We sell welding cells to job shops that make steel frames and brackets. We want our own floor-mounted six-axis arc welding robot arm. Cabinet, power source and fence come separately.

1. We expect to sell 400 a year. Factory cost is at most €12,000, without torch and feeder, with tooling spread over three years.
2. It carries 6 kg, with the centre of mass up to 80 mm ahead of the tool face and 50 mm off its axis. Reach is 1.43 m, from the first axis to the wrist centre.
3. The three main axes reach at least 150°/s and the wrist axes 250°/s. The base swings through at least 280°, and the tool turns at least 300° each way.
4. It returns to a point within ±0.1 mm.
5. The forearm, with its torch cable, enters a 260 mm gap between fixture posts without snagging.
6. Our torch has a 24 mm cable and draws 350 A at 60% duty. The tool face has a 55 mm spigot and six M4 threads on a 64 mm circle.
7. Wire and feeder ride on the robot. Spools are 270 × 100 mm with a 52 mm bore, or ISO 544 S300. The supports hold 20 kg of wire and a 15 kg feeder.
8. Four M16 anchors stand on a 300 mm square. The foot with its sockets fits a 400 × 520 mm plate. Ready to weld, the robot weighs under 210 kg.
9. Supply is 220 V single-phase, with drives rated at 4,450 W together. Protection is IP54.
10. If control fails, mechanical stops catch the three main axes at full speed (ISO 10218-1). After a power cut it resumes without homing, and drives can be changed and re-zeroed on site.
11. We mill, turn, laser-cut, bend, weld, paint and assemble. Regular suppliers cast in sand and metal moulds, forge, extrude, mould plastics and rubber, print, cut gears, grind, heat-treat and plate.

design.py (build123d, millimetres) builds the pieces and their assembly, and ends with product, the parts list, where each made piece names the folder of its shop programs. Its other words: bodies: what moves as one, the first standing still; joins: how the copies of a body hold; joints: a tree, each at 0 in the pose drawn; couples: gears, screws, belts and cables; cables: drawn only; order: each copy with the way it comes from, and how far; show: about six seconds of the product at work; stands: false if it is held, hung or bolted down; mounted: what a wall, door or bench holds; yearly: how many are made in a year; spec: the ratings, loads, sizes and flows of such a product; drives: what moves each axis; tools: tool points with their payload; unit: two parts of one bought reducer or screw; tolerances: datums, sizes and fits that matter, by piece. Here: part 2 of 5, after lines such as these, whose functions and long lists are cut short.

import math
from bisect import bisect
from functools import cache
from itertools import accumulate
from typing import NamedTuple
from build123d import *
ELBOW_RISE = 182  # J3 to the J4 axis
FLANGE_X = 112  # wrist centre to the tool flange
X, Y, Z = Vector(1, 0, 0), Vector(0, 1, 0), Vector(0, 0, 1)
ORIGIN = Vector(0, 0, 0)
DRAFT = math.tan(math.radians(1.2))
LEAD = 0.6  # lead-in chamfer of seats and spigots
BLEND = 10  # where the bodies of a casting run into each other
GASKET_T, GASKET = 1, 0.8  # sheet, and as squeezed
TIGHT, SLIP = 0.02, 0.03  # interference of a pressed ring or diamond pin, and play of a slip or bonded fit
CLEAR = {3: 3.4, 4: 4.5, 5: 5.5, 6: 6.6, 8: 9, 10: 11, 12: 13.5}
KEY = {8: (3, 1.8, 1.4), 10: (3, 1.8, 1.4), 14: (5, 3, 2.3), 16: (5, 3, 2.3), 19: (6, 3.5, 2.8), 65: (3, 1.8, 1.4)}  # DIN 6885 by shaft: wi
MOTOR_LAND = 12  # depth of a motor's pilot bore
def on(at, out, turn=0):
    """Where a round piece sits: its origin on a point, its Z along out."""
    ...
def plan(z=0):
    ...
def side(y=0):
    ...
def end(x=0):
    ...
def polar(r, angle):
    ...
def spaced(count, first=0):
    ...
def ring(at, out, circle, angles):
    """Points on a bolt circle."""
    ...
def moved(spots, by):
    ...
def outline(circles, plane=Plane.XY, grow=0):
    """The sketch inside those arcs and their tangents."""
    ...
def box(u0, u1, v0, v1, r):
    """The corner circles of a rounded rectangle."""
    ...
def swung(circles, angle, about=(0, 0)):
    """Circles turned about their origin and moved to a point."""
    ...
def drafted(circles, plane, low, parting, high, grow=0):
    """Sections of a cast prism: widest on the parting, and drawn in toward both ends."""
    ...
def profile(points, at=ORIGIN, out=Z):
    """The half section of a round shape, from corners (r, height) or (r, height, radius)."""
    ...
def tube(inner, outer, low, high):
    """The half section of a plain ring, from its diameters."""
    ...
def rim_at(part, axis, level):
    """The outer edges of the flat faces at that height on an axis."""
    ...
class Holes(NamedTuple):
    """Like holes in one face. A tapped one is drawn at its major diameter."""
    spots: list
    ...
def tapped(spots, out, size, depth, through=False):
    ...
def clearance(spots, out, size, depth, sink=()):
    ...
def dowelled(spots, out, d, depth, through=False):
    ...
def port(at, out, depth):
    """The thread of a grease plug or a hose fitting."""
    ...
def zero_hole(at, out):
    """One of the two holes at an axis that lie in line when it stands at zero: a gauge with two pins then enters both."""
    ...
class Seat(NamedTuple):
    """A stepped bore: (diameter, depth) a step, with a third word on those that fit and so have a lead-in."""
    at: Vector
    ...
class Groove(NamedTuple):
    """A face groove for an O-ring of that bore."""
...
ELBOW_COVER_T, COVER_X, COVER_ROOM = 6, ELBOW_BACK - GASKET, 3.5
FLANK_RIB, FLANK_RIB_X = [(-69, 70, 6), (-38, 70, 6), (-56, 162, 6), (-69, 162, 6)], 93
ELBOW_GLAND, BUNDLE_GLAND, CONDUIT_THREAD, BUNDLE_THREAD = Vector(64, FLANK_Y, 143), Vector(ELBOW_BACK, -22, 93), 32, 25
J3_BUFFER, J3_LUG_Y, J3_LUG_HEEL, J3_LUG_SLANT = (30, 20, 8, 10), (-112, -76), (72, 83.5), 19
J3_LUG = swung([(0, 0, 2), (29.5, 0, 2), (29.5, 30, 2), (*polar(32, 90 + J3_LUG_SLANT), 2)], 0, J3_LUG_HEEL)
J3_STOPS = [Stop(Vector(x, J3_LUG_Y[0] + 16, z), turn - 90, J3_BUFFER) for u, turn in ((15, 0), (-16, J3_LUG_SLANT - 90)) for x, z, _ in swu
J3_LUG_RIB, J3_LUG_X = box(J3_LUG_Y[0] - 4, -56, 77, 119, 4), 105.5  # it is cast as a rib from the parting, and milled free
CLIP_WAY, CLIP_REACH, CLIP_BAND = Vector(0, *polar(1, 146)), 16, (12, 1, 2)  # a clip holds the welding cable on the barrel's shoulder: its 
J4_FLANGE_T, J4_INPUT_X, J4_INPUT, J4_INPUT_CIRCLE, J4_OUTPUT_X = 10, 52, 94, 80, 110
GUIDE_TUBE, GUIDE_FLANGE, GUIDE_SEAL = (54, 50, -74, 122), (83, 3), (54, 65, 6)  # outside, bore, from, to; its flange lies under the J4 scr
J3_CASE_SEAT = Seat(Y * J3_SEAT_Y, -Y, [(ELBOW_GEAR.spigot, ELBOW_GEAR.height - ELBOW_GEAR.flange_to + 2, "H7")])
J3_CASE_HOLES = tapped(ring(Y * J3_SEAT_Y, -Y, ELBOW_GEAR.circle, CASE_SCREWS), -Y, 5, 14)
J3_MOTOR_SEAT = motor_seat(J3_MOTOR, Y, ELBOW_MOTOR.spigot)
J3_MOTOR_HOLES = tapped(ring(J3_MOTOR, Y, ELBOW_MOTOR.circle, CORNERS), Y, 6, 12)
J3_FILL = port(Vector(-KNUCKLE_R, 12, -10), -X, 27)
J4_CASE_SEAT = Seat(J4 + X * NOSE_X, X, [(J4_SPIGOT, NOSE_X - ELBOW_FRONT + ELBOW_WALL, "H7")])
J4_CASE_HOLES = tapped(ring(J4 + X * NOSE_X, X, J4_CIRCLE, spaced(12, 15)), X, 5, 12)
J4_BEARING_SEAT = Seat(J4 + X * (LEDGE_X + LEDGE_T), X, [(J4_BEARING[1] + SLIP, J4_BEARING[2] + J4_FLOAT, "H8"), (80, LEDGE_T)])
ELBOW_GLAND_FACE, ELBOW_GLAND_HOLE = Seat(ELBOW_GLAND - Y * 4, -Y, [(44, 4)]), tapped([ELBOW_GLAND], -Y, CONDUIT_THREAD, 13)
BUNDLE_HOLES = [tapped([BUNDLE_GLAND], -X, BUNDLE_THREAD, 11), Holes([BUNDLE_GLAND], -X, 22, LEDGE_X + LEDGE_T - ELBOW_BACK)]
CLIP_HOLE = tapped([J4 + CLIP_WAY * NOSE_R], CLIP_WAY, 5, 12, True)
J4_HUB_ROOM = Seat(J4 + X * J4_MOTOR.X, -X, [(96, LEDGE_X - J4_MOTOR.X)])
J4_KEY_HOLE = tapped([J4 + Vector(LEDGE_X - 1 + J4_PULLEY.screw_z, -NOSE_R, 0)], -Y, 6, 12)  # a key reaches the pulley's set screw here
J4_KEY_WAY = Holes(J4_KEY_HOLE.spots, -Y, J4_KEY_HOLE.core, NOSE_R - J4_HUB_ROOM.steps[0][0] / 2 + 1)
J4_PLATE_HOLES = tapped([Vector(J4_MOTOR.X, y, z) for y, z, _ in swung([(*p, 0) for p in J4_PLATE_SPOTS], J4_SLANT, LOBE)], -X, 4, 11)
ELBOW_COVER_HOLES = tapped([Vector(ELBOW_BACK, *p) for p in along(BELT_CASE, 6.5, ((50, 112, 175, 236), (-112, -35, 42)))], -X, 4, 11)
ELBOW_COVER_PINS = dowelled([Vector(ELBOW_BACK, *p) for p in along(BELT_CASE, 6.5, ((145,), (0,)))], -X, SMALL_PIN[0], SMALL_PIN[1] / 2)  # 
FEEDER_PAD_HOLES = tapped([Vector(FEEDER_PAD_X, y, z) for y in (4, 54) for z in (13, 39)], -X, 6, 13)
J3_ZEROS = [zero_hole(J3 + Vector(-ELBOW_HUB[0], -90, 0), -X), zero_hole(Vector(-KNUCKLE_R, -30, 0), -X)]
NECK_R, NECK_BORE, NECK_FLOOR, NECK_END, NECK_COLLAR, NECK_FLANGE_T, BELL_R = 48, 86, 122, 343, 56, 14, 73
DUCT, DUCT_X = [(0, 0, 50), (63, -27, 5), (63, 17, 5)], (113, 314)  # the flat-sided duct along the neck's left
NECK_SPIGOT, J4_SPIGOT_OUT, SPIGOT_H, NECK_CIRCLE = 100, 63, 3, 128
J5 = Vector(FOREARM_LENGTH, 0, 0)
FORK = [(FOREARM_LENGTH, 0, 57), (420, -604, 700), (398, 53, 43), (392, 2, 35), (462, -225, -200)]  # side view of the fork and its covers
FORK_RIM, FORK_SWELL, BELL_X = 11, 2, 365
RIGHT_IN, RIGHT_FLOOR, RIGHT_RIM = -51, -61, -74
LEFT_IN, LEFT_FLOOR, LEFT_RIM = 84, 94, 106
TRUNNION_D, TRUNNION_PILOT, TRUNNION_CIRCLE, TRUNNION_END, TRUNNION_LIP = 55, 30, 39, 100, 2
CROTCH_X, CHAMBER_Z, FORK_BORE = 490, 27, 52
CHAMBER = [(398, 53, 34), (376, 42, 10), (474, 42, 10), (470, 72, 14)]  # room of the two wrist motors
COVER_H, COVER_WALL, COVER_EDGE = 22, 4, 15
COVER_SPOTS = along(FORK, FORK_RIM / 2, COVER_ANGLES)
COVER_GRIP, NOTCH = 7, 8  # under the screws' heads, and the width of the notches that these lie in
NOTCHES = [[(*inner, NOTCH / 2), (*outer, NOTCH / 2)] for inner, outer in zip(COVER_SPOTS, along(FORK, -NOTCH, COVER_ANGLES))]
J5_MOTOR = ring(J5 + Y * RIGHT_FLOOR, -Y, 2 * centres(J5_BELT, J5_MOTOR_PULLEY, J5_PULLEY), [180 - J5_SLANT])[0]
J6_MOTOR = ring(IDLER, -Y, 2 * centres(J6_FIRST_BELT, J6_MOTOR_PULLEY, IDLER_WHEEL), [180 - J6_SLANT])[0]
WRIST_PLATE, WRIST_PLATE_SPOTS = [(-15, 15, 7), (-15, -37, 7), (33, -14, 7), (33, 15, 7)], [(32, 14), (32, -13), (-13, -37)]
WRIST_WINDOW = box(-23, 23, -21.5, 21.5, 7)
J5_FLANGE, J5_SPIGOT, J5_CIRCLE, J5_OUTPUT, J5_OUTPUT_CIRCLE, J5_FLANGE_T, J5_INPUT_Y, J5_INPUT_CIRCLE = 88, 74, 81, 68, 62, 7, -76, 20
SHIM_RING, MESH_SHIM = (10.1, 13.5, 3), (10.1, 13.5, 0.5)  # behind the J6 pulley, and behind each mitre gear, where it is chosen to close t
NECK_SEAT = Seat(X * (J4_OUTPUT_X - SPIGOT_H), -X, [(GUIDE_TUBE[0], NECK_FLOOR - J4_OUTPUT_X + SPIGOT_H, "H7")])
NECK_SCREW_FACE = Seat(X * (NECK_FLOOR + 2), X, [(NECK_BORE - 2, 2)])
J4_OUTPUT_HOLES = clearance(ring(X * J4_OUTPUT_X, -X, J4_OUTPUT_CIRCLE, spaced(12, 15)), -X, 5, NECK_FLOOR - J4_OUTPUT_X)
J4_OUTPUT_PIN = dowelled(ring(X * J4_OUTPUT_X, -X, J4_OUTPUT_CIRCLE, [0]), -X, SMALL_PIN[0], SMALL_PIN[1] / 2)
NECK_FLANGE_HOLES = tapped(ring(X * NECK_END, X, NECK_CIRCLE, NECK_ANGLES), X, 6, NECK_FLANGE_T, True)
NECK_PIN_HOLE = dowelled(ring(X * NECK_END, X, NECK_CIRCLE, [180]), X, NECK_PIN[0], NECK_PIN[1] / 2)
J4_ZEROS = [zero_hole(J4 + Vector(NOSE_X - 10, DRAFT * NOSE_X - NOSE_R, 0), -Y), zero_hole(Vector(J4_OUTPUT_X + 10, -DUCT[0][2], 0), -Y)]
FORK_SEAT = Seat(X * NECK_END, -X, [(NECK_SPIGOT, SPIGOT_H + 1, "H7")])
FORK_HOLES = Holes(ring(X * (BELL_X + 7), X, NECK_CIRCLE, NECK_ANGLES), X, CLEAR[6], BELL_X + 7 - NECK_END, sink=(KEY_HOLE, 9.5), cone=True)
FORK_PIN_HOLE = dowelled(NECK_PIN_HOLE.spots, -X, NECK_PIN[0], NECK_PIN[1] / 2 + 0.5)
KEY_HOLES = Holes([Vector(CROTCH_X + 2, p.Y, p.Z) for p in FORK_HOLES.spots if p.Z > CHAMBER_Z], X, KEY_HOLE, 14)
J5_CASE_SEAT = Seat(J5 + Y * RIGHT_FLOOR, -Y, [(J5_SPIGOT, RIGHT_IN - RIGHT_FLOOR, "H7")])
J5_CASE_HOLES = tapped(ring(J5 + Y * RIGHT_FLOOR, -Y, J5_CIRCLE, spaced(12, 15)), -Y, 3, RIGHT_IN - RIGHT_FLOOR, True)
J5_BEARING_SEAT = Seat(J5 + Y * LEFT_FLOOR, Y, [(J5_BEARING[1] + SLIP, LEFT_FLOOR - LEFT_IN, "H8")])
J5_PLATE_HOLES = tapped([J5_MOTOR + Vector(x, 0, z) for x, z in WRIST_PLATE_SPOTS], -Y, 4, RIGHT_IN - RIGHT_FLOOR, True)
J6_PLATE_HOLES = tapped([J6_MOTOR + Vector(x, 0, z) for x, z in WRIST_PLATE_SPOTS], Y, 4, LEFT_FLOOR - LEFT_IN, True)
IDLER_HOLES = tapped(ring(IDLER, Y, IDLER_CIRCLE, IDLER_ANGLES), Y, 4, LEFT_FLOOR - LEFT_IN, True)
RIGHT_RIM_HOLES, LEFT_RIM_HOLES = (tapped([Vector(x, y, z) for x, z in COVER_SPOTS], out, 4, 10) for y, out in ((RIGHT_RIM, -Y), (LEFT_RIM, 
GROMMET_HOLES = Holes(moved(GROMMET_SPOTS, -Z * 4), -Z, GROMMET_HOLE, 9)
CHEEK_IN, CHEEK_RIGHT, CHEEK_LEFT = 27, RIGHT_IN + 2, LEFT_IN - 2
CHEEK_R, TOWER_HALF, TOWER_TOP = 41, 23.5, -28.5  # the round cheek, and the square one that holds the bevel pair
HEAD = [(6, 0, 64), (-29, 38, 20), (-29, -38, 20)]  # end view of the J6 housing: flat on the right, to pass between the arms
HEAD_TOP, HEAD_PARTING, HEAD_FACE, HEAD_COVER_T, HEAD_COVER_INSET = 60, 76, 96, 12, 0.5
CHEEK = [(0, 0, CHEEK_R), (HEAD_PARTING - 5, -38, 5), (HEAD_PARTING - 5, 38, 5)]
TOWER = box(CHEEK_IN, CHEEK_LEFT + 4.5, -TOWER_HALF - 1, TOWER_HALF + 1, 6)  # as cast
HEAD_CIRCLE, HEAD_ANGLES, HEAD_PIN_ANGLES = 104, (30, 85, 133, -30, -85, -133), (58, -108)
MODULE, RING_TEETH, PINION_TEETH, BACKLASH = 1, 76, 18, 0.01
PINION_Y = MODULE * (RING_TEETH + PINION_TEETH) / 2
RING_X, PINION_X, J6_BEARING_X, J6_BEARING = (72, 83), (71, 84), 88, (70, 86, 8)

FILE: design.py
MITRE_MODULE, MITRE_TEETH, MITRE_BACK, MITRE_BORE, MITRE_HUB, MITRE_SCREW = 1.25, 20, 25, 10, 20, 20
PINION_BEARING, CROSS_BEARING, PINION_SPACER = (12, 24, 6), (10, 22, 6), (12.2, 15, 25)
UPPER_BEARING_X = MITRE_BACK + MESH_SHIM[2]
LOWER_BEARING_X = UPPER_BEARING_X + PINION_BEARING[2] + PINION_SPACER[2]
# The pinion runs in an eccentric sleeve. Two screws bear on its notches, turn it up to 20 degrees each way, which shifts the mesh by 0.17, and lock it against each other
PINION_BORE, ECCENTRIC, SLEEVE_LIP, SLEEVE_END, SLEEVE_SCREW_X = 28, 0.5, 21.5, LOWER_BEARING_X + PINION_BEARING[2] + 2, 44
SLEEVE_LEVER, SLEEVE_LEDGE, SLEEVE_SCREW = 11.5, 4, (4, 16)  # the screws' offset and the notches' floor, both from the sleeve's axis
TORCH_BORE, FLANGE_D, FLANGE_SPIGOT, TOOL_CIRCLE, HUB_CIRCLE, SLEEVE_D = 45, 75, 55, 64, 62, 52  # tool face: 55 spigot, 45 bore, 6 x M4
CAP_D, CAP_T, CAP_Y, CAP_FLAT = 70, 2, -CHEEK_IN - 2, 38
HIDDEN_SIDE = -57  # where J6 has its zero holes
HEAD_R = 67

J5_OUTPUT_SEAT = Seat(Y * CHEEK_RIGHT, -Y, [(J5_OUTPUT, 2, "H7")])
J5_OUTPUT_HOLES = clearance(ring(Y * (CHEEK_RIGHT + 2), -Y, J5_OUTPUT_CIRCLE, spaced(16, 11.25)), -Y, 3, CAP_Y - CHEEK_RIGHT - 2)
TOWER_KEY_HOLES = Holes([Vector(p.X, CHEEK_LEFT, p.Z) for p in J5_OUTPUT_HOLES.spots if abs(p.Z) < TOWER_HALF and p.X > TOWER_TOP], Y, 4, CHEEK_LEFT - CHEEK_IN - 0.8)  # a key reaches the J5 screws behind the tower
TRUNNION_SEAT = Seat(Y * CHEEK_LEFT, Y, [(TRUNNION_PILOT, CHEEK_LEFT - PINION_Y - MITRE_BACK + 1, "H7"), (28, CHEEK_LEFT - PINION_Y)])
TRUNNION_HOLES = tapped(ring(Y * CHEEK_LEFT, Y, TRUNNION_CIRCLE, CORNERS), Y, 4, 13)
PINION_SEAT = Seat(Vector(TOWER_TOP, PINION_Y, -ECCENTRIC), -X, [(PINION_BORE, SLEEVE_END - TOWER_TOP, "H7"), (22, PINION_X[1] + 1 - TOWER_TOP)])
# Two key holes cross the pinion's bore, beside the mitre gears' grease, and are plugged at both ends
TOWER_PLUG_SEATS = [on(Vector(p.X, y, p.Z), way) for y, way in ((CHEEK_IN + 1.5, Y), (CHEEK_LEFT - 0.5, -Y)) for p in TOWER_KEY_HOLES.spots if abs(p.Z) < PINION_BORE / 2]
SLEEVE_HOLES = tapped([Vector(SLEEVE_SCREW_X, PINION_Y + way * SLEEVE_LEVER, -TOWER_HALF - 1) for way in (-1, 1)], -Z, SLEEVE_SCREW[0], TOWER_HALF - 3, True)
HEAD_FILL = port(ring(X * HEAD_TOP, X, 78, [68])[0], -X, 11)
HEAD_MARK_HOLES = [tapped([Vector(HEAD_FACE - 6, HEAD[0][0], 0) + way * HEAD[0][2]], way, 4, 4) for way in ring(ORIGIN, X, 2, (76, 90))]  # two threads in the head's front, for a pointer
J5_ZEROS = [zero_hole(J5 + Vector(0, RIGHT_FLOOR + 2, -FORK[0][2]), -Z), zero_hole(Vector(0, CHEEK_RIGHT + 10, -CHEEK_R), -Z)]
J6_SEAT = Seat(X * HEAD_FACE, X, [(J6_BEARING[1], J6_BEARING[2], "H7"), (80, 27), (62, 32, "H8"), (56, HEAD_FACE - HEAD_TOP + 1)])
HEAD_HOLES = tapped(ring(X * HEAD_FACE, X, HEAD_CIRCLE, HEAD_ANGLES), X, 4, 11)
HEAD_COVER_HOLES = clearance(ring(Z * HEAD_COVER_T, Z, HEAD_CIRCLE, HEAD_ANGLES), Z, 4, HEAD_COVER_T, (7.5, 4.5))
HEAD_PINS = dowelled(ring(X * HEAD_FACE, X, HEAD_CIRCLE, HEAD_PIN_ANGLES), X, SMALL_PIN[0], SMALL_PIN[1] / 2)  # they centre the seal and clock the zero hole
HEAD_COVER_PINS = dowelled(ring(Z * HEAD_COVER_T, Z, HEAD_CIRCLE, HEAD_PIN_ANGLES), Z, SMALL_PIN[0], HEAD_COVER_T, True)
HEAD_LAND, HEAD_GAP = J6_BEARING[1] - 0.5, 0.2  # the cover bears on the bearing by a land, and an O-ring bridges the gap round it
HEAD_GROOVE = Groove(Z * HEAD_GAP, -Z, 88)
J6_ZERO_WAY = Vector(polar(1, HIDDEN_SIDE))
HEAD_COVER_SEAT = Seat(Z * HEAD_COVER_T, Z, [(85, 6, "H8"), (80, HEAD_COVER_T)])
CAP_HOLES = clearance(ring(Z * CAP_T, Z, J5_OUTPUT_CIRCLE, spaced(16, 11.25)), Z, 3, CAP_T)

# ---------------------------------------------------------------- welding gear
ADAPTER_T, ADAPTER_D, TORCH_CIRCLE, TORCH_FLANGE_T = 12, 98, 85, 6  # the adapter passes between the fork's arms at both ends of J5
TORCH_X, TORCH_NECK_X, TORCH_BEND_X, TORCH_BEND, NOZZLE_FROM, TORCH_TIP = FLANGE_X + ADAPTER_T, 299, 430, 19, 42, 118
TORCH_TURN = 90
SPOOL_PLATE_T = 6
SPOOL = Vector(-78, SPOOL_PAD_Y + SPOOL_PLATE_T, 474)  # the spool's axis, on the bracket's outer face
SPOOL_D, SPOOL_W, SPOOL_BORE, SPOOL_FROM, SPOOL_DISH, WOUND_D = 270, 100, 52, 19, 20, 250  # a 15 kg spool D270
SPOOL_SEAT, SPOOL_WIDEST, DRIVE_R, DRIVE_HOLE = 50, 103, 44.5, 10.5  # the holder also takes ISO 544 S300: 305 x 103, bore 50.5 to 53, with a driving hole
SPOOL_BRACKET = [(-100, 234, 12), (-56, 218, 8), (42, 218, 8), (-10, 478, 22), (SPOOL.X, SPOOL.Z, 51)]
GUARD_R, GUARD_DRAFT, GUARD_DEPTH, GUARD_WALL, GUARD_CIRCLE = 162.5, 5.5, 120, 2, 84  # 310 inside at its floor, for the largest standard spool
LINER_ANGLE, LINER_R, LINER_ARM_W, LINER_ARM_END, LINER_Z = -142, 212, 64, 98, SPOOL_FROM + SPOOL_W / 2 - 2  # the arm that holds the liner's end, about the spool's axis
WIRE_WINDOW = Holes([Vector(*polar(GUARD_R + 1, LINER_ANGLE + 14), LINER_Z)], Vector(polar(1, LINER_ANGLE + 14)), 50, 12)  # the wire leaves the guard here
BRACKET_CORNER = 8
SPINDLE_D, SPINDLE_FLANGE, SPINDLE_FLANGE_T, SPINDLE_CIRCLE, HUB_THREAD, DRAG_WASHER = 20, 60, 9, 46, (48, 3), (21, 60, 2)
END_WASHER, THRUST_WASHER = (10.5, 30, 2.5), (20.2, 28, 2)  # the lock nut sets a spring that presses the hub on felt
DRAG_SPRING = (28, 3, 25, 36)  # outside, wire, fitted and free length: 145 N, and up to 190
SHELF_Z, SHELF, BRACKET_T, BRACKET_FOOT, UPRIGHT_Y = 122, box(-250, -112, -62, 66, BRACKET_CORNER), 5, 2, (-8, 66)
# The feeder carries the welding voltage: it stands on a laminate plate, and its screws lie in laminate bushes under large washers.
# They are tightened to 4 N m only, which puts 10 MPa on a bush's flange
FEEDER_FOOT, INSULATOR_T, BUSH, BUSH_WASHER = box(-245, -120, -58, 24, 6), 4, (6.4, 10, 26, 4), (6.6, 22, 2)  # bush: bore, shank, flange and its thickness
FEEDER_SPOTS = [Vector(x, y, SHELF_Z) for x in (-236, -128) for y in (-48, 14)]
FEEDER_TERMINAL = Vector(-160, -17, 37)
UNDER_SHELF, JUNCTION, JUNCTION_H = SHELF_Z - BRACKET_T, (-219, -144, -50, 50), 40  # the harness ends in a box under the shelf, which feeds J3, J5, J6 and the feeder
JUNCTION_Z, JUNCTION_SOCKETS, LEAD_THREAD = UNDER_SHELF - JUNCTION_H / 2, (-157, -180), 16
JUNCTION_HOLES = clearance([Vector(JUNCTION[0] + 7, JUNCTION[2] + 7, UNDER_SHELF - JUNCTION_H), Vector(JUNCTION[1] - 7, JUNCTION[3] - 15, UNDER_SHELF - JUNCTION_H)], -Z, 4, JUNCTION_H, (8, 4))
JUNCTION_INLET = tapped([Vector(JUNCTION[1], BUNDLE_GLAND.Y, BUNDLE_GLAND.Z)], X, BUNDLE_THREAD, 10)
JUNCTION_OUTLETS = [tapped([Vector(x, y, z)], out, LEAD_THREAD, 10) for x, y, z, out in ((-168, 22, UNDER_SHELF - JUNCTION_H, -Z), (-194, 22, UNDER_SHELF - JUNCTION_H, -Z), (-204, JUNCTION[3], JUNCTION_Z, Y))]
BRACKET_HOLES = [clearance(moved(FEEDER_PAD_HOLES.spots, -X * BRACKET_T), -X, 6, BRACKET_T), Holes(FEEDER_SPOTS, Z, BUSH[1] + 0.4, BRACKET_T),
                 tapped(moved(JUNCTION_HOLES.spots, Z * JUNCTION_H), -Z, 4, BRACKET_T, True)]
J6_ZEROS = [zero_hole(Z * HEAD_COVER_T / 2 + J6_ZERO_WAY * (HEAD_R - HEAD_COVER_INSET), J6_ZERO_WAY), zero_hole(Z * (FLANGE_X + ADAPTER_T / 2) + J6_ZERO_WAY * ADAPTER_D / 2, J6_ZERO_WAY)]


# ================================================================ castings
@cache
def base_box():
    """The connector housing, before it is faced."""
    with BuildPart() as housing:
        loft(drafted(BOX_PLAN, plan, BASE_PARTING, BASE_PARTING, BOX_TOP), ruled=True)
        fillet(rim_at(housing, Axis.Z, BOX_TOP), BOX_ROUND)
    return housing.part


@cache
def base_skin():
    foot_r = DRUM_R + DRAFT * (DRUM_TOP - BASE_PARTING)
    with BuildPart() as skin:
        add(base_box())
        split(bisect_by=end(BOX_X))
        revolve(profile([(0, BASE_PARTING), (foot_r, BASE_PARTING), (DRUM_R, DRUM_TOP), (0, DRUM_TOP)]), Axis.Z)
        loft(drafted(WEB_PLAN, plan, BASE_PARTING, BASE_PARTING, WEB_TOP), ruled=True)
        for pad in FOOT_PADS:
            loft(drafted(pad, plan, 0, BASE_PARTING, FOOT_T + 1), ruled=True)
        loft(drafted(STOP_PAD, plan, BOX_TOP - 4, BOX_TOP - 4, STOP_Z), ruled=True)
    return skin.part


# The centre column is hollow from below, for the carrier's screws
BASE_WELL = [(0, 0), (COLUMN_R - 5, 0), (COLUMN_R - 11, COLUMN_CEILING, 6), (0, COLUMN_CEILING)]


@cache
def base_room(stock=0):
    """The ring in which the harness winds as J1 turns, and its way in from the connector plate."""
    inner, top, past = DRUM_R - DRUM_WALL, J1_FACE.Z + PILOT + stock, 2 * stock
    with BuildPart() as room:
        revolve(profile([(COLUMN_R + 4, BASE_FLOOR, 8), (inner + 4, BASE_FLOOR, 8), (inner, DRUM_TOP), (inner, DRUM_TOP + 1 + past), (0, DRUM_TOP + 1 + past), (0, top), (COLUMN_R, top)]), Axis.Z)
        extrude(outline(BOX_WINDOW, end(BOX_X - 1 - past)), amount=120 + past, dir=X)
    return room.part


def make_base():
    with BuildPart() as base:
        add(base_skin())
        add(base_room(), mode=Mode.SUBTRACT)
        revolve(profile(BASE_WELL), Axis.Z, mode=Mode.SUBTRACT)
        machine(ANCHOR_HOLES, *ANCHOR_FACES, LIFT_HOLES, *LIFT_FACES, J1_CARRIER_SEAT, J1_CARRIER_GROOVE, J1_CARRIER_HOLES, J1_CARRIER_PIN, J1_DRAIN)
        machine(STOP_HOLES, STOP_PINS, PLATE_HOLES, HOSE_HOLE, EARTH_FACE, EARTH_HOLE, CLAMP_HOLES, TWIN_CLAMP_HOLES, J1_ZEROS[0])
    return base.part


def pad_plan(corners):
    """A rounded rectangle on the turret, with draft to both sides of the parting."""
    (x0, y0, r), _, (x1, y1, _), _ = corners
    lean = DRAFT * y1
    return [(x0 + lean, y0, r), (x1 - lean, y0, r), (x1, 0, r), (x1 - lean, y1, r), (x0 + lean, y1, r), (x0, 0, r)]


def top_pad(corners, low, high):
    return Solid.extrude(outline(pad_plan(corners), plan(low)), Z * (high - low))


def stop_lug(stop):
    """It reaches out from the turret's parting, and ends round behind its buffer."""
    r = stop.size[0] / 2 + 1
    seat = Plane(stop.at, x_dir=Y, z_dir=stop.out)
    with BuildPart(mode=Mode.PRIVATE) as lug:
        loft(drafted(stop.side_view(-stop.root, 5, 12, 3), side, stop.at.Y - r - 2, 0, 0), ruled=True)
        extrude(outline([(0, 0, r), (-stop.at.Y, 0, r - DRAFT * stop.at.Y)], seat), amount=stop.root + 1, both=True, mode=Mode.INTERSECT)
    return lug.part


@cache
def turret_skin():
    with BuildPart() as barrel:
        far = 100
        revolve(profile([(0, BARREL_LIP), (BARREL_R + DRAFT * BARREL_LIP, BARREL_LIP), (BARREL_R, 0), (BARREL_R - DRAFT * far, far), (0, far)], J2, Y), Axis(J2, Y))
        hood = Plane(J2 + Y * HOOD_Y, z_dir=Vector(polar(1, 90 - HOOD_SLANT)))
        split(bisect_by=hood, keep=Keep.BOTTOM)
        revolve(profile([(0, SCOOP_FLOOR), (SCOOP_R - 2, SCOOP_FLOOR, 4), (SCOOP_R, far), (0, far)], J2, Y), Axis(J2, Y), mode=Mode.SUBTRACT)
        loft(drafted(J2_MOTOR_PAD, side, J2_PAD_ROOT, J2_PAD_ROOT, J2_MOTOR.Y), ruled=True)
    with BuildPart() as skin:
        revolve(profile([(0, SKIRT_Z), (DRUM_R, SKIRT_Z), (DRUM_R, DECK_EDGE, 14), (BOSS_R, DECK_TOP, 8), (BOSS_R - 2, BOSS_TOP - 6, 10), (GREASE_ROOM / 2, BOSS_TOP), (0, BOSS_TOP)]), Axis.Z)
        loft(sculpted(COLUMN_ROWS, 0, 10))
        add(barrel.part)
        fillet(skin.edges(Select.NEW).sort_by(SortBy.LENGTH)[-2:], BLEND)  # round the column
        add(top_pad(J1_MOTOR_PAD, BOSS_TOP - 12, J1_MOTOR.Z))
        loft(drafted(LUG, side, -LUG_HALF, 0, LUG_HALF), ruled=True)
        loft(drafted(SPOOL_PAD, side, 120, 120, SPOOL_PAD_Y), ruled=True)
        add(top_pad(GLAND_PAD, DECK_EDGE - 16, GLAND_Z))
        add([stop_lug(stop) for stop in J2_STOPS])
    return skin.part


@cache
def turret_room(stock=0):
    """Under the deck, where the harness swings, and up into the column."""
    inner, ceiling, mouth, (bead, high) = DRUM_R - TURRET_WALL, DECK_EDGE - TURRET_WALL, SKIRT_Z - 1 - 2 * stock, SKIRT_BEAD
    with BuildPart() as room:
        loft(sculpted(COLUMN_ROWS, 0, 10, TURRET_WALL + 1))
        revolve(profile(tube(0, 2 * BARREL_R - 2, -100, 100), J2, Y), Axis(J2, Y), mode=Mode.SUBTRACT)
        revolve(profile(tube(0, 2 * BOSS_R + 4, 0, 400)), Axis.Z, mode=Mode.SUBTRACT)
        revolve(profile([(0, mouth), (bead, mouth), (bead, SKIRT_Z + high, 4), (inner, SKIRT_Z + high + 4, 3), (inner, ceiling, 8),
                         (BOSS_R - 1, ceiling + 9, 8), (BOSS_R - 2, J1_SEAT_Z - stock), (0, J1_SEAT_Z - stock)]), Axis.Z)
        for x in {p.X for p in SPOOL_PAD_HOLES.spots}:
            extrude(outline(box(x - 10, x + 10, 214, 270, 8), side(SPOOL_PAD_Y - 24)), amount=30, dir=Y, mode=Mode.SUBTRACT)
        extrude(outline(J2_STOPS[0].side_view(-STOP_BACKING, 50, 18, 30), side(FLANK_Y + TURRET_WALL)), amount=DRUM_R, dir=-Y, mode=Mode.SUBTRACT)
        extrude(outline(GLAND_WINDOW, plan(GLAND_Z + 1 + 2 * stock)), amount=40 + 2 * stock, dir=-Z)
    return room.part


def gear_room(face, out, stock=0):
    """The grease room between a main reducer and its motor, measured from the carrier's face."""
    back, land = MAIN_GEAR.height - stock, MAIN_GEAR.motor_face - MOTOR_LAND
    step = MAIN_GEAR.height + 17
    return profile([(0, back), (GEAR_ROOM / 2, back), (GEAR_ROOM / 2, step, 5), (GREASE_ROOM / 2, step + 2, 5), (GREASE_ROOM / 2, land), (0, land)], face, out)


def make_turret():
    with BuildPart() as turret:
        add(turret_skin())
        add(turret_room(), mode=Mode.SUBTRACT)
        for face, out in ((J1_FACE, Z), (J2 + Y * J2_FACE_Y, Y)):
            revolve(gear_room(face, out), Axis(face, out), mode=Mode.SUBTRACT)
        revolve(profile(tube(*V_RING_GROOVE)), Axis.Z, mode=Mode.SUBTRACT)
        for stop in J2_STOPS:
            extrude(outline(stop.notch(), side(FLANK_Y - 1)), amount=DRUM_R, dir=-Y, mode=Mode.SUBTRACT)
        machine(J1_CASE_SEAT, J1_CASE_HOLES, J1_MOTOR_SEAT, J1_MOTOR_HOLES, J1_FILL)
        machine(J2_CASE_SEAT, J2_CASE_HOLES, J2_MOTOR_SEAT, J2_MOTOR_HOLES, J2_FILL, J2_VENT)
        machine(SPOOL_PAD_HOLES, GLAND_PLATE_HOLES, *(stop.hole() for stop in J2_STOPS), TURRET_EARTH_FACE, TURRET_EARTH_HOLE, J1_ZEROS[1], J2_ZEROS[0])
    return turret.part

@cache
def arm_skin():
    with BuildPart() as skin:
        loft(sculpted(ARM_ROWS, ARM_PARTING, 21))
        loft(drafted(EAR, side, EAR_Y[0], ARM_PARTING, EAR_Y[1]), ruled=True)
        for at, face, (r, outer, recess, floor) in ((ORIGIN, J2_FACE_Y + PILOT, SHOULDER_HUB), (J3, J3_FACE_Y + PILOT, ELBOW_HUB)):
            revolve(profile([(0, outer), (r - 1, outer, 10), (r, ARM_PARTING), (r - 1, face), (0, face)], at, Y), Axis(at, Y))
            revolve(profile([(0, outer - 1), (recess + 1, outer - 1), (recess - 2, floor, 10), (0, floor)], at, Y), Axis(at, Y), mode=Mode.SUBTRACT)
        for pad in SADDLE_PAD_OUTLINES:
            loft(drafted(pad, side, SADDLE_PAD_Y, SADDLE_PAD_ROOT, SADDLE_PAD_ROOT), ruled=True)
    return skin.part


@cache
def arm_room(past=0):
    """The hollow of the shank, and its two windows."""
    rows = [row for row in eased(ARM_ROWS, 51) if ARM_HOLLOW[0] <= row[0] <= ARM_HOLLOW[1]]
    with BuildPart() as room:
        loft(sculpted(rows, ARM_PARTING, 14, ARM_WALL))
        for pad in SADDLE_PAD_OUTLINES:
            extrude(outline(pad, side(SADDLE_PAD_Y), 2), amount=16, dir=Y, mode=Mode.SUBTRACT)
        for window in WINDOW_OUTLINES:
            loft(drafted(window, side, SADDLE_PAD_Y - past, WINDOW_ROOT, WINDOW_ROOT), ruled=True)
    return room.part


def make_lower_arm():
    with BuildPart() as arm:
        add(arm_skin())
        add(arm_room(), mode=Mode.SUBTRACT)
        machine(J2_CARRIER_SEAT, J2_CARRIER_GROOVE, J2_CARRIER_HOLES, J2_DRAIN, J3_CARRIER_SEAT, J3_CARRIER_GROOVE, J3_CARRIER_HOLES, J3_DRAIN, SADDLE_HOLES)
        machine(J2_CARRIER_PIN, J3_CARRIER_PIN, ARM_EARTH_FACE, ARM_EARTH_HOLE, J2_ZEROS[1], J3_ZEROS[0])
    return arm.part


@cache
def elbow_skin():
    with BuildPart() as housing:
        loft(drafted(HOUSING, end, ELBOW_BACK, 0, ELBOW_FRONT), ruled=True)
        fillet(rim_at(housing, Axis.X, ELBOW_FRONT), 13)
    with BuildPart() as knuckle:
        extrude(outline([(0, 0, KNUCKLE_R), (55, 95, 18), (-42, 95, 18)], side(J3_SEAT_Y)), amount=KNUCKLE_Y - J3_SEAT_Y + 2, dir=Y)
        loft(drafted(box(J3_SEAT_Y + KNUCKLE_BOSS, KNUCKLE_Y, -100, 130, 5), end, -80, 0, 80), ruled=True, mode=Mode.INTERSECT)
        revolve(profile(tube(0, J3_BOSS, J3_SEAT_Y, 0), ORIGIN, Y), Axis.Y)
        y0, y1, floor, top = KNUCKLE_SLOT
        with BuildPart(mode=Mode.SUBTRACT):
            loft([outline(box(y0, y1, -90, top, 10), end(x), grow) for x, grow in ((8, -2), (80, 1))], ruled=True)
            revolve(profile(tube(0, 2 * floor, 0, KNUCKLE_Y), ORIGIN, Y), Axis.Y, mode=Mode.SUBTRACT)
    with BuildPart() as rib:
        loft(drafted(FLANK_RIB, end, 0, 0, FLANK_RIB_X), ruled=True)
        fillet(rim_at(rib, Axis.X, FLANK_RIB_X), 3)
    with BuildPart() as lug:
        loft(drafted(J3_LUG_RIB, end, 0, 0, J3_LUG_X), ruled=True)
        split(bisect_by=side(J3_LUG_Y[1]), keep=Keep.BOTTOM)
        extrude(outline(J3_LUG, side(J3_LUG_Y[1])), amount=J3_LUG_Y[1] - J3_LUG_Y[0], dir=-Y)
    with BuildPart() as skin:
        add(housing.part)
        revolve(profile([(0, ELBOW_BACK), (NOSE_R + DRAFT * ELBOW_BACK, ELBOW_BACK), (NOSE_R, 0), (NOSE_R - DRAFT * NOSE_X, NOSE_X), (0, NOSE_X)], J4, X), Axis(J4, X))
        fillet(skin.edges(Select.NEW).filter_by_position(Axis.X, ELBOW_FRONT - 15, NOSE_X), BLEND)
        add([knuckle.part, rib.part, lug.part])
        extrude(outline(J3_MOTOR_PAD, side(KNUCKLE_Y - 8)), amount=J3_MOTOR.Y - KNUCKLE_Y + 8, dir=Y)
        loft(drafted(FEEDER_PAD, end, FEEDER_PAD_X, FEEDER_PAD_ROOT, FEEDER_PAD_ROOT), ruled=True)
        loft(drafted(box(-6, 14, -86, -60, 4), end, -12, 0, 12), ruled=True)  # lug under the knuckle
    return skin.part


@cache
def elbow_room():
    """The room of the J4 drive, with the motor's window in the ledge."""
    with BuildPart() as room:
        extrude(outline(HOUSING, end(LEDGE_X + LEDGE_T), -ELBOW_WALL - 1), amount=ELBOW_FRONT - ELBOW_WALL - LEDGE_X - LEDGE_T, dir=X)
        fillet(rim_at(room, Axis.X, ELBOW_FRONT - ELBOW_WALL), 6)
        for window in (J4_WINDOW, J4_NOTCH):
            extrude(outline(window, end(J4_MOTOR.X - 5)), amount=LEDGE_X + LEDGE_T - J4_MOTOR.X + 10, dir=X)
    return room.part


def knuckle_room(stock=0):
    """The grease room between the J3 reducer and its motor."""
    back, land = J3_FACE_Y + ELBOW_GEAR.height - stock, J3_MOTOR.Y - MOTOR_LAND
    return profile([(0, back), (KNUCKLE_ROOM / 2, back), (KNUCKLE_ROOM / 2, land - 7, 5), (ELBOW_MOTOR.spigot / 2 + 2, land), (0, land)], ORIGIN, Y)


def make_elbow():
    with BuildPart() as elbow:
        add(elbow_skin())
        add(elbow_room(), mode=Mode.SUBTRACT)
        revolve(knuckle_room(), Axis.Y, mode=Mode.SUBTRACT)
        extrude(outline(HOUSING, end(ELBOW_BACK), COVER_ROOM), amount=ELBOW_COVER_T + 4, dir=-X, mode=Mode.SUBTRACT)  # the cover's face
        extrude(outline(BELT_CASE, end(J4_MOTOR.X), -ELBOW_RIM), amount=J4_MOTOR.X - ELBOW_BACK, dir=-X, mode=Mode.SUBTRACT)  # belt pocket
        extrude(side(J3_SEAT_Y) * disc(J3_BOSS + 1.5), amount=NOSE_R, dir=-Y, mode=Mode.SUBTRACT)  # room for the J3 reducer's flange
        machine(J3_CASE_SEAT, J3_CASE_HOLES, J3_MOTOR_SEAT, J3_MOTOR_HOLES, J3_FILL, *(stop.hole() for stop in J3_STOPS), J3_ZEROS[1], J4_ZEROS[0])
        machine(J4_CASE_SEAT, J4_CASE_HOLES, J4_BEARING_SEAT, J4_HUB_ROOM, J4_PLATE_HOLES, J4_KEY_HOLE, ELBOW_COVER_HOLES, ELBOW_COVER_PINS, FEEDER_PAD_HOLES)
        machine(ELBOW_GLAND_FACE, ELBOW_GLAND_HOLE, *BUNDLE_HOLES, CLIP_HOLE, J4_KEY_WAY)
    return elbow.part


@cache
def neck_skin():
    back = NECK_END - NECK_FLANGE_T
    with BuildPart() as duct:
        extrude(outline(DUCT, end(DUCT_X[0])), amount=DUCT_X[1] - DUCT_X[0], dir=X)
        loft(drafted(box(*DUCT_X, -70, 70, 5), side, -80, 0, 80), ruled=True, mode=Mode.INTERSECT)
    with BuildPart() as skin:
        revolve(profile([(0, J4_OUTPUT_X), (NECK_R, J4_OUTPUT_X), (NECK_R, back - 14, 4), (NECK_COLLAR, back - 3), (NECK_COLLAR, back), (BELL_R, back), (BELL_R, NECK_END), (0, NECK_END)], ORIGIN, X), Axis.X)
        add(duct.part)
    return skin.part


@cache
def neck_room():
    with BuildPart() as room:
        revolve(profile(tube(0, NECK_BORE, NECK_SCREW_FACE.at.X, NECK_END + 8), ORIGIN, X), Axis.X)
        extrude(outline([(0, 0, NECK_BORE / 2 - 1), *[(y - 5, z * 0.85, 4) for y, z, _ in DUCT[1:]]], end(DUCT_X[0] + 22)), amount=DUCT_X[1] - DUCT_X[0] - 32, dir=X)
    return room.part


def make_neck():
    with BuildPart() as neck:
        add(neck_skin())
        for d, x, out in ((J4_SPIGOT_OUT - SLIP, J4_OUTPUT_X, -X), (NECK_SPIGOT - SLIP, NECK_END, X)):
            revolve(profile([(0, 0), (d / 2, 0), (d / 2, SPIGOT_H - LEAD), (d / 2 - LEAD, SPIGOT_H), (0, SPIGOT_H)], X * x, out), Axis.X)
        add(neck_room(), mode=Mode.SUBTRACT)
        machine(NECK_SEAT, NECK_SCREW_FACE, J4_OUTPUT_HOLES, J4_OUTPUT_PIN, NECK_FLANGE_HOLES, NECK_PIN_HOLE, J4_ZEROS[1])
    return neck.part


@cache
def fork_block():
    """The fork before the gap between its arms is taken out."""
    with BuildPart() as block:
        loft([outline(FORK, side(y), grow) for y, grow in ((RIGHT_RIM, 0), (0, FORK_SWELL), (LEFT_RIM, 0))], ruled=True)
    return block.part


@cache
def fork_bell():
    with BuildPart() as bell:
        revolve(profile([(0, NECK_END), (BELL_R, NECK_END), (BELL_R, BELL_X + 1), (0, BELL_X + 1)], ORIGIN, X), Axis.X)
        loft(drafted(box(NECK_END - 20, BELL_X - 0.5, -90, 90, 5), side, -80, 0, 80), ruled=True, mode=Mode.INTERSECT)
    return bell.part


@cache
def fork_gap():
    """Between the arms and under the motor chamber: the torch cable bends freely here."""
    with BuildPart() as gap:
        extrude(outline(box(CROTCH_X, 760, RIGHT_IN, LEFT_IN, 24), plan(-90)), amount=210, dir=Z)
        extrude(outline(box(RIGHT_IN, LEFT_IN, -90, CHAMBER_Z, 2), end(BELL_X)), amount=CROTCH_X + 40 - BELL_X, dir=X)
        revolve(profile(tube(0, FORK_BORE, NECK_END - 8, BELL_X + 1), ORIGIN, X), Axis.X)
    return gap.part


def motor_window(at):
    return [(at.X + x, at.Z + z, r) for x, z, r in WRIST_WINDOW]


@cache
def fork_chamber():
    with BuildPart() as chamber:
        extrude(outline(CHAMBER, side(RIGHT_IN)), amount=LEFT_IN - RIGHT_IN, dir=Y)
        extrude(outline(motor_window(J5_MOTOR), side(RIGHT_IN + 2)), amount=18, dir=-Y)
        extrude(outline(motor_window(J6_MOTOR), side(LEFT_IN - 2)), amount=18, dir=Y)
    return chamber.part


def make_fork():
    with BuildPart() as fork:
        add(fork_block())
        add(fork_bell())
        add(fork_gap(), mode=Mode.SUBTRACT)
        add(fork_chamber(), mode=Mode.SUBTRACT)
        for floor, rim, out in ((RIGHT_FLOOR, RIGHT_RIM, -Y), (LEFT_FLOOR, LEFT_RIM, Y)):  # belt pockets
            extrude(outline(FORK, side(floor), -FORK_RIM), amount=abs(rim - floor), dir=out, mode=Mode.SUBTRACT)
        machine(FORK_SEAT, FORK_HOLES, J5_CASE_SEAT, J5_CASE_HOLES, J5_BEARING_SEAT, J5_PLATE_HOLES, J6_PLATE_HOLES, IDLER_HOLES, RIGHT_RIM_HOLES, LEFT_RIM_HOLES)
        machine(FORK_PIN_HOLE, KEY_HOLES, GROMMET_HOLES, J5_ZEROS[0])
    return fork.part


@cache
def cover_skin(way):
    """A side cover with its joint face on y = 0: way is 1 for the left one and -1 for the right."""
    with BuildPart() as skin:
        loft([outline(FORK, side(way * y), -y * 2 * DRAFT) for y in (0, COVER_H)], ruled=True)
        fillet(rim_at(skin, Axis.Y, way * COVER_H), COVER_EDGE)
    return skin.part


@cache
def cover_room(way, past=1):
    with BuildPart() as room:
        loft([outline(FORK, side(way * y), -FORK_RIM - 1 - y * 2 * DRAFT) for y in (-past, COVER_H - COVER_WALL)], ruled=True)
        fillet(rim_at(room, Axis.Y, way * (COVER_H - COVER_WALL)), 3)
    return room.part


def cover_holes(way):
    return clearance([Vector(x, way * COVER_GRIP, z) for x, z in COVER_SPOTS], Y * way, 4, COVER_GRIP)


def make_right_cover():
    with BuildPart() as cover:
        add(cover_skin(-1))
        add(cover_room(-1), mode=Mode.SUBTRACT)
        extrude([outline(notch, side(-COVER_GRIP)) for notch in NOTCHES], amount=COVER_H, dir=-Y, mode=Mode.SUBTRACT)
        machine(cover_holes(-1))
    return cover.part


def make_left_cover():
    with BuildPart() as cover:
        add(make_right_cover())
        mirror(about=Plane.XZ, mode=Mode.REPLACE)
    return cover.part


@cache
def wrist_skin():
    with BuildPart() as cheek:
        extrude(outline(CHEEK, side(CHEEK_RIGHT)), amount=-CHEEK_RIGHT, dir=Y)
        loft(drafted(box(CHEEK_RIGHT - 20, -CHEEK_IN + 2, -60, 60, 6), end, -50, HEAD_PARTING, HEAD_PARTING), ruled=True, mode=Mode.INTERSECT)
    with BuildPart() as skin:
        loft([outline(HEAD, end(x), grow) for x, grow in ((HEAD_TOP, -10), (HEAD_PARTING - 4, -0.1), (HEAD_PARTING, 0), (HEAD_FACE, -HEAD_COVER_INSET))], ruled=True)
        add(cheek.part)
        loft(drafted(TOWER, end, TOWER_TOP, HEAD_PARTING, HEAD_PARTING), ruled=True)
    return skin.part


def make_wrist_body():
    with BuildPart() as wrist:
        add(wrist_skin())
        split(bisect_by=side(CHEEK_LEFT))
        with Locations((CAP_FLAT, CAP_Y, 0)):  # the flat under the cap
            Box(4 * CHEEK_R, CHEEK_IN, 4 * CHEEK_R, align=(Align.MAX, Align.MIN, Align.CENTER), mode=Mode.SUBTRACT)
        machine(J5_OUTPUT_SEAT, J5_OUTPUT_HOLES, TRUNNION_SEAT, TRUNNION_HOLES, PINION_SEAT, SLEEVE_HOLES, J6_SEAT, HEAD_HOLES, HEAD_PINS)
        machine(TOWER_KEY_HOLES, HEAD_FILL, *HEAD_MARK_HOLES, J5_ZEROS[1])
    return wrist.part


# ================================================================ plates, gaskets and brackets
class Plate(NamedTuple):
    """A flat piece in its own XY plane, from z = 0 up."""
    rim: list
    t: float
    holes: list = []  # (u, v, diameter)
    windows: list = []  # outlines, each with its growth
    threads: list = []  # (u, v, size)
    grow: float = 0


def cut_out(plate):
    with BuildPart() as part:
        with BuildSketch():
            add(outline(plate.rim, grow=plate.grow))
            for circles, grow in plate.windows:
                add(outline(circles, grow=grow), mode=Mode.SUBTRACT)
            for u, v, d in plate.holes + plate.threads:
                with Locations((u, v)):
                    Circle(d / 2, mode=Mode.SUBTRACT)
        extrude(amount=plate.t, dir=Z)
    return part.part


def seen(plane, spots, d):
    """Points as holes of a plate that lies in that plane."""
    return [(plane.to_local_coords(p).X, plane.to_local_coords(p).Y, d) for p in spots]


def slots(spots, d):
    return [([(u - SLIDE, v, d / 2), (u + SLIDE, v, d / 2)], 0) for u, v in spots]


def pilot_hole(motor):
    return 0, 0, motor.spigot + 0.3


def corner_holes(motor, d):
    return [(*polar(motor.circle / 2, a), d) for a in CORNERS]


MOTOR_LEADS = ((POWER_LEAD, 6, -3), (ENCODER_LEAD, 4.5, 7), (POWER_LEAD, -6, -3), (ENCODER_LEAD, -4.5, 7))  # power and encoder of J1, then of J2: diameter, and place in the gland's seal
GLANDS = ((CONDUIT_THREAD, ((CONDUIT, 0, 0),)), (TERMINAL_D, ()), (32, MOTOR_LEADS))  # thread and cables
TONGUE_SPOTS = [Vector(u, v, GLAND_SPOTS[1].Z) for u, v, _ in swung([(far, -CLIP_REACH, 0) for far in TONGUE_CLIPS], TONGUE_ANGLE, TONGUE_ROOT)]
LINER_THREAD, SPINDLE_ANGLES = 16, spaced(3, 90)
SPINDLE_SPOTS = ring(SPOOL, Y, SPINDLE_CIRCLE, SPINDLE_ANGLES)
GUARD_SPOTS = ring(SPOOL, Y, GUARD_CIRCLE, spaced(3, 30))
LINER_ARM_HOLES = [clearance(ring(-Z * SPOOL_PLATE_T, Z, SPINDLE_CIRCLE, [a - LINER_ANGLE for a in SPINDLE_ANGLES]), Z, 6, SPOOL_PLATE_T),
                   tapped([Vector(LINER_R + SPOOL_PLATE_T, 0, LINER_Z)], X, LINER_THREAD, SPOOL_PLATE_T, True)]
SOCKET_WINDOWS = [(box(SOCKET_Y - SOCKET_CUT[0] / 2, SOCKET_Y + SOCKET_CUT[0] / 2, z - SOCKET_CUT[1] / 2, z + SOCKET_CUT[1] / 2, 3), 0) for z in SOCKETS_Z]

PLATES = {
    "connector plate": Plate(CONNECTOR_PLATE, CONNECTOR_T, [*seen(end(), PLATE_HOLES.spots, CLEAR[5]), *seen(end(), STANDOFF_SPOTS, STANDOFF_HOLE)],
                             SOCKET_WINDOWS, [*seen(end(), SOCKET_SPOTS, 4), (*EARTH_AT, 5), (*GAS_AT, PLUG), (*DRAIN_AT, PLUG), (*TERMINAL_AT, TERMINAL_D), *[(*p, HOLDER_THREAD) for p in HOLDER_SPOTS]]),
    "connector gasket": Plate(CONNECTOR_PLATE, GASKET_T, seen(end(), PLATE_HOLES.spots, CLEAR[5]), [(BOX_WINDOW, 1)]),
    "gland plate": Plate(GLAND_PLATE, GLAND_T, seen(plan(), GLAND_PLATE_HOLES.spots, CLEAR[5]), threads=[(p.X, p.Y, d) for p, (d, _) in zip(GLAND_SPOTS, GLANDS)] + seen(plan(), TONGUE_SPOTS, 5)),
    "gland gasket": Plate(GLAND_PAD, GASKET_T, seen(plan(), GLAND_PLATE_HOLES.spots, CLEAR[5]), [(GLAND_WINDOW, 1)]),
    "spool bracket": Plate(SPOOL_BRACKET, SPOOL_PLATE_T, [*seen(side(), SPOOL_PAD_HOLES.spots, CLEAR[8]), *seen(side(), SPINDLE_SPOTS, CLEAR[6])], threads=seen(side(), GUARD_SPOTS, 5)),
    "elbow gasket": Plate(BELT_CASE, GASKET_T, seen(end(), ELBOW_COVER_HOLES.spots + ELBOW_COVER_PINS.spots, CLEAR[4]), [(BELT_CASE, -ELBOW_RIM)], grow=-1.5),
    "elbow cover": Plate(BELT_CASE, ELBOW_COVER_T, [*seen(end(), ELBOW_COVER_HOLES.spots, CLEAR[4]), *seen(end(), ELBOW_COVER_PINS.spots, SMALL_PIN[0]), (0, ELBOW_RISE, GUIDE_SEAL[1]), (*LOBE, SHAFT_CAP[0])], grow=-1.5),
    "feeder insulator": Plate(FEEDER_FOOT, INSULATOR_T, seen(plan(), FEEDER_SPOTS, BRACKET_HOLES[1].d), grow=3),
    "clamp pad": Plate(box(-PAD_W / 2, PAD_W / 2, 0, CLAMP_H + NIP, 1), PAD_T, BAND),
    "twin pad": Plate(box(-PAD_W / 2, PAD_W / 2, 0, TWIN_CLAMP_H + NIP, 1), PAD_T, TWIN),
    "clamp bar": Plate(box(-CLAMP_BAR[0] / 2, CLAMP_BAR[0] / 2, -PAD_T / 2, PAD_T / 2, 3), CLAMP_BAR[1], [(way * CLAMP_PITCH / 2, 0, CLEAR[5]) for way in (-1, 1)]),
    "saddle pad": Plate(box(-PAD_W / 2, PAD_W / 2, 0, SADDLE_ROOM[1] + NIP, SADDLE_BEND + NIP), PAD_T, SADDLED),
    "side gasket": Plate(FORK, GASKET_T, [(*p, CLEAR[4]) for p in COVER_SPOTS], [(FORK, -FORK_RIM)]),
    "J4 motor plate": Plate(J4_PLATE, J4_PLATE_T, [pilot_hole(ROLL_MOTOR)], slots(J4_PLATE_SPOTS, CLEAR[4]), corner_holes(ROLL_MOTOR, ROLL_MOTOR.screw)),
    "wrist motor plate": Plate(WRIST_PLATE, PLATE_T, [pilot_hole(WRIST_MOTOR)], slots(WRIST_PLATE_SPOTS, CLEAR[4]), corner_holes(WRIST_MOTOR, WRIST_MOTOR.screw)),
}


def make_connector_plate():
    return cut_out(PLATES["connector plate"])


def make_connector_gasket():
    return cut_out(PLATES["connector gasket"])


def make_gland_plate():
    return cut_out(PLATES["gland plate"])


def make_gland_gasket():
    return cut_out(PLATES["gland gasket"])


def make_spool_bracket():
    return cut_out(PLATES["spool bracket"])


def make_elbow_gasket():
    return cut_out(PLATES["elbow gasket"])


def make_elbow_cover():
    return cut_out(PLATES["elbow cover"])


def make_side_gasket():
    return cut_out(PLATES["side gasket"])


def make_j4_motor_plate():
    return cut_out(PLATES["J4 motor plate"])


def make_wrist_motor_plate():
    return cut_out(PLATES["wrist motor plate"])


def make_feeder_insulator():
    return cut_out(PLATES["feeder insulator"])


def make_clamp_pad():
    """It is opened with a knife to take the leads."""
    return cut_out(PLATES["clamp pad"])


def make_twin_pad():
    return cut_out(PLATES["twin pad"])


def make_clamp_bar():
    return cut_out(PLATES["clamp bar"])


def make_saddle_pad():
    return cut_out(PLATES["saddle pad"])


def make_wear_ring():
    """The clamps' screws stand in its notches."""
    bore, outer, t = WEAR_RING
    with BuildPart() as part:
        with BuildSketch():
            Circle(outer / 2)
            Circle(bore / 2, mode=Mode.SUBTRACT)
            with Locations(*[(p.X, p.Y) for p in CLAMP_HOLES.spots + TWIN_CLAMP_HOLES.spots]):
                Circle(CLAMP_HOLES.d - 1, mode=Mode.SUBTRACT)
        extrude(amount=t)
    return part.part


def make_j5_cap():
    with BuildPart() as cap:
        extrude(disc(CAP_D), amount=CAP_T)
        machine(CAP_HOLES)
    return cap.part


def make_drag_washer():
    return washer(*DRAG_WASHER)


def bent(corners, t, r):
    """The edge view of a strip of thickness t, bent square at the corners of its middle line, with inner radius r."""
    middle = Wire.make_polygon(corners, close=False)
    middle = middle.fillet_2d(r + t / 2, [v for v in middle.vertices() if all(math.dist((v.X, v.Y), c) > 0.01 for c in (corners[0], corners[-1]))])
    ribbons = []
    for edge in middle.edges():
        sides = [[edge @ k + (edge % k).cross(Z) * way * t / 2 for k in (0, 0.5, 1)] for way in (1, -1)]
        curves = [Edge.make_line(a, c) if edge.geom_type == GeomType.LINE else Edge.make_three_point_arc(a, b, c) for a, b, c in sides]
        ribbons.append(Face(Wire([*curves, Edge.make_line(sides[0][0], sides[1][0]), Edge.make_line(sides[0][2], sides[1][2])])))
    return ribbons


def make_feeder_bracket():
    upright, shelf = FEEDER_PAD_X - BRACKET_T / 2, SHELF_Z - BRACKET_T / 2
    with BuildPart() as bracket:
        for ribbon in bent([(upright, BRACKET_FOOT), (upright, shelf), (SHELF[1][0] - 1, shelf)], BRACKET_T, BRACKET_T):
            extrude(side(UPRIGHT_Y[0]) * ribbon, amount=UPRIGHT_Y[1] - UPRIGHT_Y[0], dir=Y)
        fillet(bracket.edges().filter_by(Axis.X).group_by(Axis.Z)[0], BRACKET_CORNER)
        extrude(outline(SHELF, plan(UNDER_SHELF)), amount=BRACKET_T, dir=Z)
        machine(*BRACKET_HOLES)
    return bracket.part


def make_liner_arm():
    """Lies behind the spool's bracket and reaches round the guard; Z is the spool's axis."""
    t = SPOOL_PLATE_T
    with BuildPart() as arm:
        for ribbon in bent([(-LINER_ARM_W / 2, -1.5 * t), (LINER_R + t / 2, -1.5 * t), (LINER_R + t / 2, LINER_ARM_END)], t, t):
            extrude(side(-LINER_ARM_W / 2) * ribbon, amount=LINER_ARM_W, dir=Y)
        fillet([*arm.edges().filter_by(Axis.Z).group_by(Axis.X)[0], *arm.edges().filter_by(Axis.X).group_by(Axis.Z)[-1]], BRACKET_CORNER)
        machine(*LINER_ARM_HOLES)
    return arm.part


def make_saddle():
    """Holds the conduit and the welding cable side by side, in a rubber pad."""
    half, foot, t = (SADDLE_ROOM[0] + SADDLE_T) / 2, SADDLE_LENGTH / 2, SADDLE_T
    top = SADDLE_ROOM[1] + t / 2
    with BuildPart() as saddle:
        for ribbon in bent([(-foot, t / 2), (-half, t / 2), (-half, top), (half, top), (half, t / 2), (foot, t / 2)], t, SADDLE_BEND):
            extrude(side(-PAD_T / 2) * ribbon, amount=PAD_T, dir=Y)
        machine(clearance([Vector(way * SADDLE_PITCH / 2, 0, t) for way in (-1, 1)], Z, 4, t))
    return saddle.part


def make_stop_block():
    with BuildPart() as block:
        extrude(outline(STOP_PLAN), amount=STOP_H, dir=Z)
        machine(STOP_BLOCK_HOLES, STOP_BLOCK_PINS, BUFFER_HOLE)
    return block.part


def make_head_cover():
    """Clamps the outer ring of the J6 bearing and holds the flange's seal."""
    with BuildPart() as cover:
        extrude(outline(HEAD, plan(HEAD_GAP), -HEAD_COVER_INSET), amount=HEAD_COVER_T - HEAD_GAP)
        extrude(disc(HEAD_LAND), amount=HEAD_GAP)
        machine(HEAD_COVER_SEAT, HEAD_COVER_HOLES, HEAD_COVER_PINS, HEAD_GROOVE, J6_ZEROS[0])
    return cover.part


def make_battery_board():
    with BuildPart() as board:
        extrude(outline(box(-BOARD_SIZE[0] / 2, BOARD_SIZE[0] / 2, -BOARD_SIZE[1] / 2, BOARD_SIZE[1] / 2, BOARD_CORNER)), amount=BOARD_T)
        with GridLocations(*BOARD_PITCH, 2, 2):
            Hole(BOARD_HOLE / 2)
    return board.part


def make_spool_guard():
    with BuildPart() as guard:
        revolve(profile(guard_section(0)), Axis.Z)
        revolve(profile(guard_section(GUARD_WALL)), Axis.Z, mode=Mode.SUBTRACT)
        machine(GUARD_BORE, GUARD_HOLES, WIRE_WINDOW)
    return guard.part


def guard_section(wall, past=0):
    depth = GUARD_DEPTH + past + wall
    return [(0, wall), (GUARD_R - GUARD_DRAFT - wall, wall, 12 - wall), (GUARD_R - GUARD_DRAFT - wall + GUARD_DRAFT * depth / GUARD_DEPTH, depth), (0, depth)]


# ================================================================ turned pieces
def disc(d, z=0):
    return plan(z) * Face(Wire.make_circle(d / 2))


def turned(points, *features):
    with BuildPart() as part:
        revolve(profile(points), Axis.Z)
        machine(*features)
    return part.part


def washer(bore, outer, t):
    return turned(tube(bore, outer, 0, t))


class Notches(NamedTuple):
    """Two round-ended notches on the +X side of a sleeve, one toward each flank; set screws bear on their floors."""
    d: float
    z: float
    floor: float
    width: float = 8
    bridge: float = 10  # what stays between them

    def ends(self, way):
        return [(way * (across + self.width) / 2, self.z, self.width / 2) for across in (self.d + 2, self.bridge)]

    def cutters(self):
        return [Solid.extrude(outline(self.ends(way), end(self.floor)), X * self.d / 2) for way in (-1, 1)]


class Keyway(NamedTuple):
    """A DIN 6885 A key on the +X side of a shaft. It fills its seat, so one solid is both."""
    d: float
    low: float
    high: float

    @property
    def width(self):
        return KEY[self.d][0]

    @property
    def floor(self):
        return self.d / 2 - KEY[self.d][1]

    @property
    def top(self):
        return self.floor + self.width

    def cutters(self):
        r = self.width / 2
        return [Solid.extrude(outline([(0, self.low + r, r), (0, self.high - r, r)], end(self.floor)), X * self.width)]


class HubSlot(NamedTuple):
    """The keyway through a hub."""
    d: float
    low: float
    high: float

    @property
    def roof(self):
        return self.d / 2 + KEY[self.d][2]

    def cutters(self):
        width = KEY[self.d][0]
        return [Solid.make_box(self.roof, width, self.high - self.low, Plane((0, -width / 2, self.low)))]


class BeltTeeth(NamedTuple):
    pulley: Pulley
    z: float = RIM

    def gap(self):
        """The groove on +X, anticlockwise: the rounded tip before it, its root, and the tip after it."""
        rim, root = self.pulley.tip / 2 - TOOTH_TIP - 0.01, self.pulley.tip / 2 - TOOTH_DEPTH + TOOTH_ROOT
        u, v = polar(rim, TOOTH_FLARE + math.degrees(math.asin((TOOTH_ROOT + TOOTH_TIP - root * math.sin(math.radians(TOOTH_FLARE))) / rim)))
        return [(u, -v, TOOTH_TIP), (root, 0, -TOOTH_ROOT), (u, v, TOOTH_TIP)]

    def cutters(self):
        wheel = outline([circle for a in spaced(self.pulley.teeth) for circle in swung(self.gap(), a)], plan(self.z))
        return [Solid.extrude(Face(disc(self.pulley.tip + 2, self.z).outer_wire(), [wheel.outer_wire()]), Z * TEETH_W)]


def flank(teeth, module, r):
    """Half the angle that an involute tooth spans at radius r."""
    pressure = math.radians(20)
    base = teeth * module / 2 * math.cos(pressure)
    roll = math.acos(min(base / r, 1))
    return (math.pi / 2 - BACKLASH / module) / teeth + math.tan(pressure) - pressure - math.tan(roll) + roll


class SpurTeeth(NamedTuple):
    teeth: int
    low: float
    high: float

    def cutters(self):
        pitch_r = self.teeth * MODULE / 2
        root, tip = pitch_r - 1.25 * MODULE, pitch_r + 1.25 * MODULE
        start = max(root, pitch_r * math.cos(math.radians(20)))
        sides = [[polar(r, 180 / self.teeth + way * (180 / self.teeth - math.degrees(flank(self.teeth, MODULE, r)))) for r in (root, start, (start + tip) / 2, tip)] for way in (1, -1)]
        edges = [Edge.make_line(sides[0][0], sides[1][0]), Edge.make_line(sides[0][3], sides[1][3])]
        for points in sides:
            edges += [Edge.make_three_point_arc(*points[1:])] + ([Edge.make_line(*points[:2])] if start > root else [])
        one = Solid.extrude(plan(self.low) * Face(Wire(edges)), Z * (self.high - self.low))
        return [one.rotate(Axis.Z, a) for a in spaced(self.teeth)]


def pulley(size):
    """Keyed, with a set screw on the key."""
    return turned(size.half_section(), BeltTeeth(size), size.slot(), size.set_screw())


def make_j4_motor_pulley():
    return pulley(J4_MOTOR_PULLEY)


def make_j4_pulley():
    return pulley(J4_PULLEY)


def make_j5_motor_pulley():
    return pulley(J5_MOTOR_PULLEY)


def make_j6_motor_pulley():
    return pulley(J6_MOTOR_PULLEY)


def make_j6_pulley():
    return pulley(J6_PULLEY)


J5_PULLEY_HOLES = clearance(ring(ORIGIN, -Z, J5_INPUT_CIRCLE, CORNERS), -Z, 3, RIM + TEETH_W, (6, 3.5))
IDLER_BEARING, IDLER_SPAN = (8, IDLER_WHEEL.bore, 5), 15  # one bearing under each belt, with a spacer between
IDLER_STEP = RIM + TEETH_W + 2  # the pinion's teeth begin here
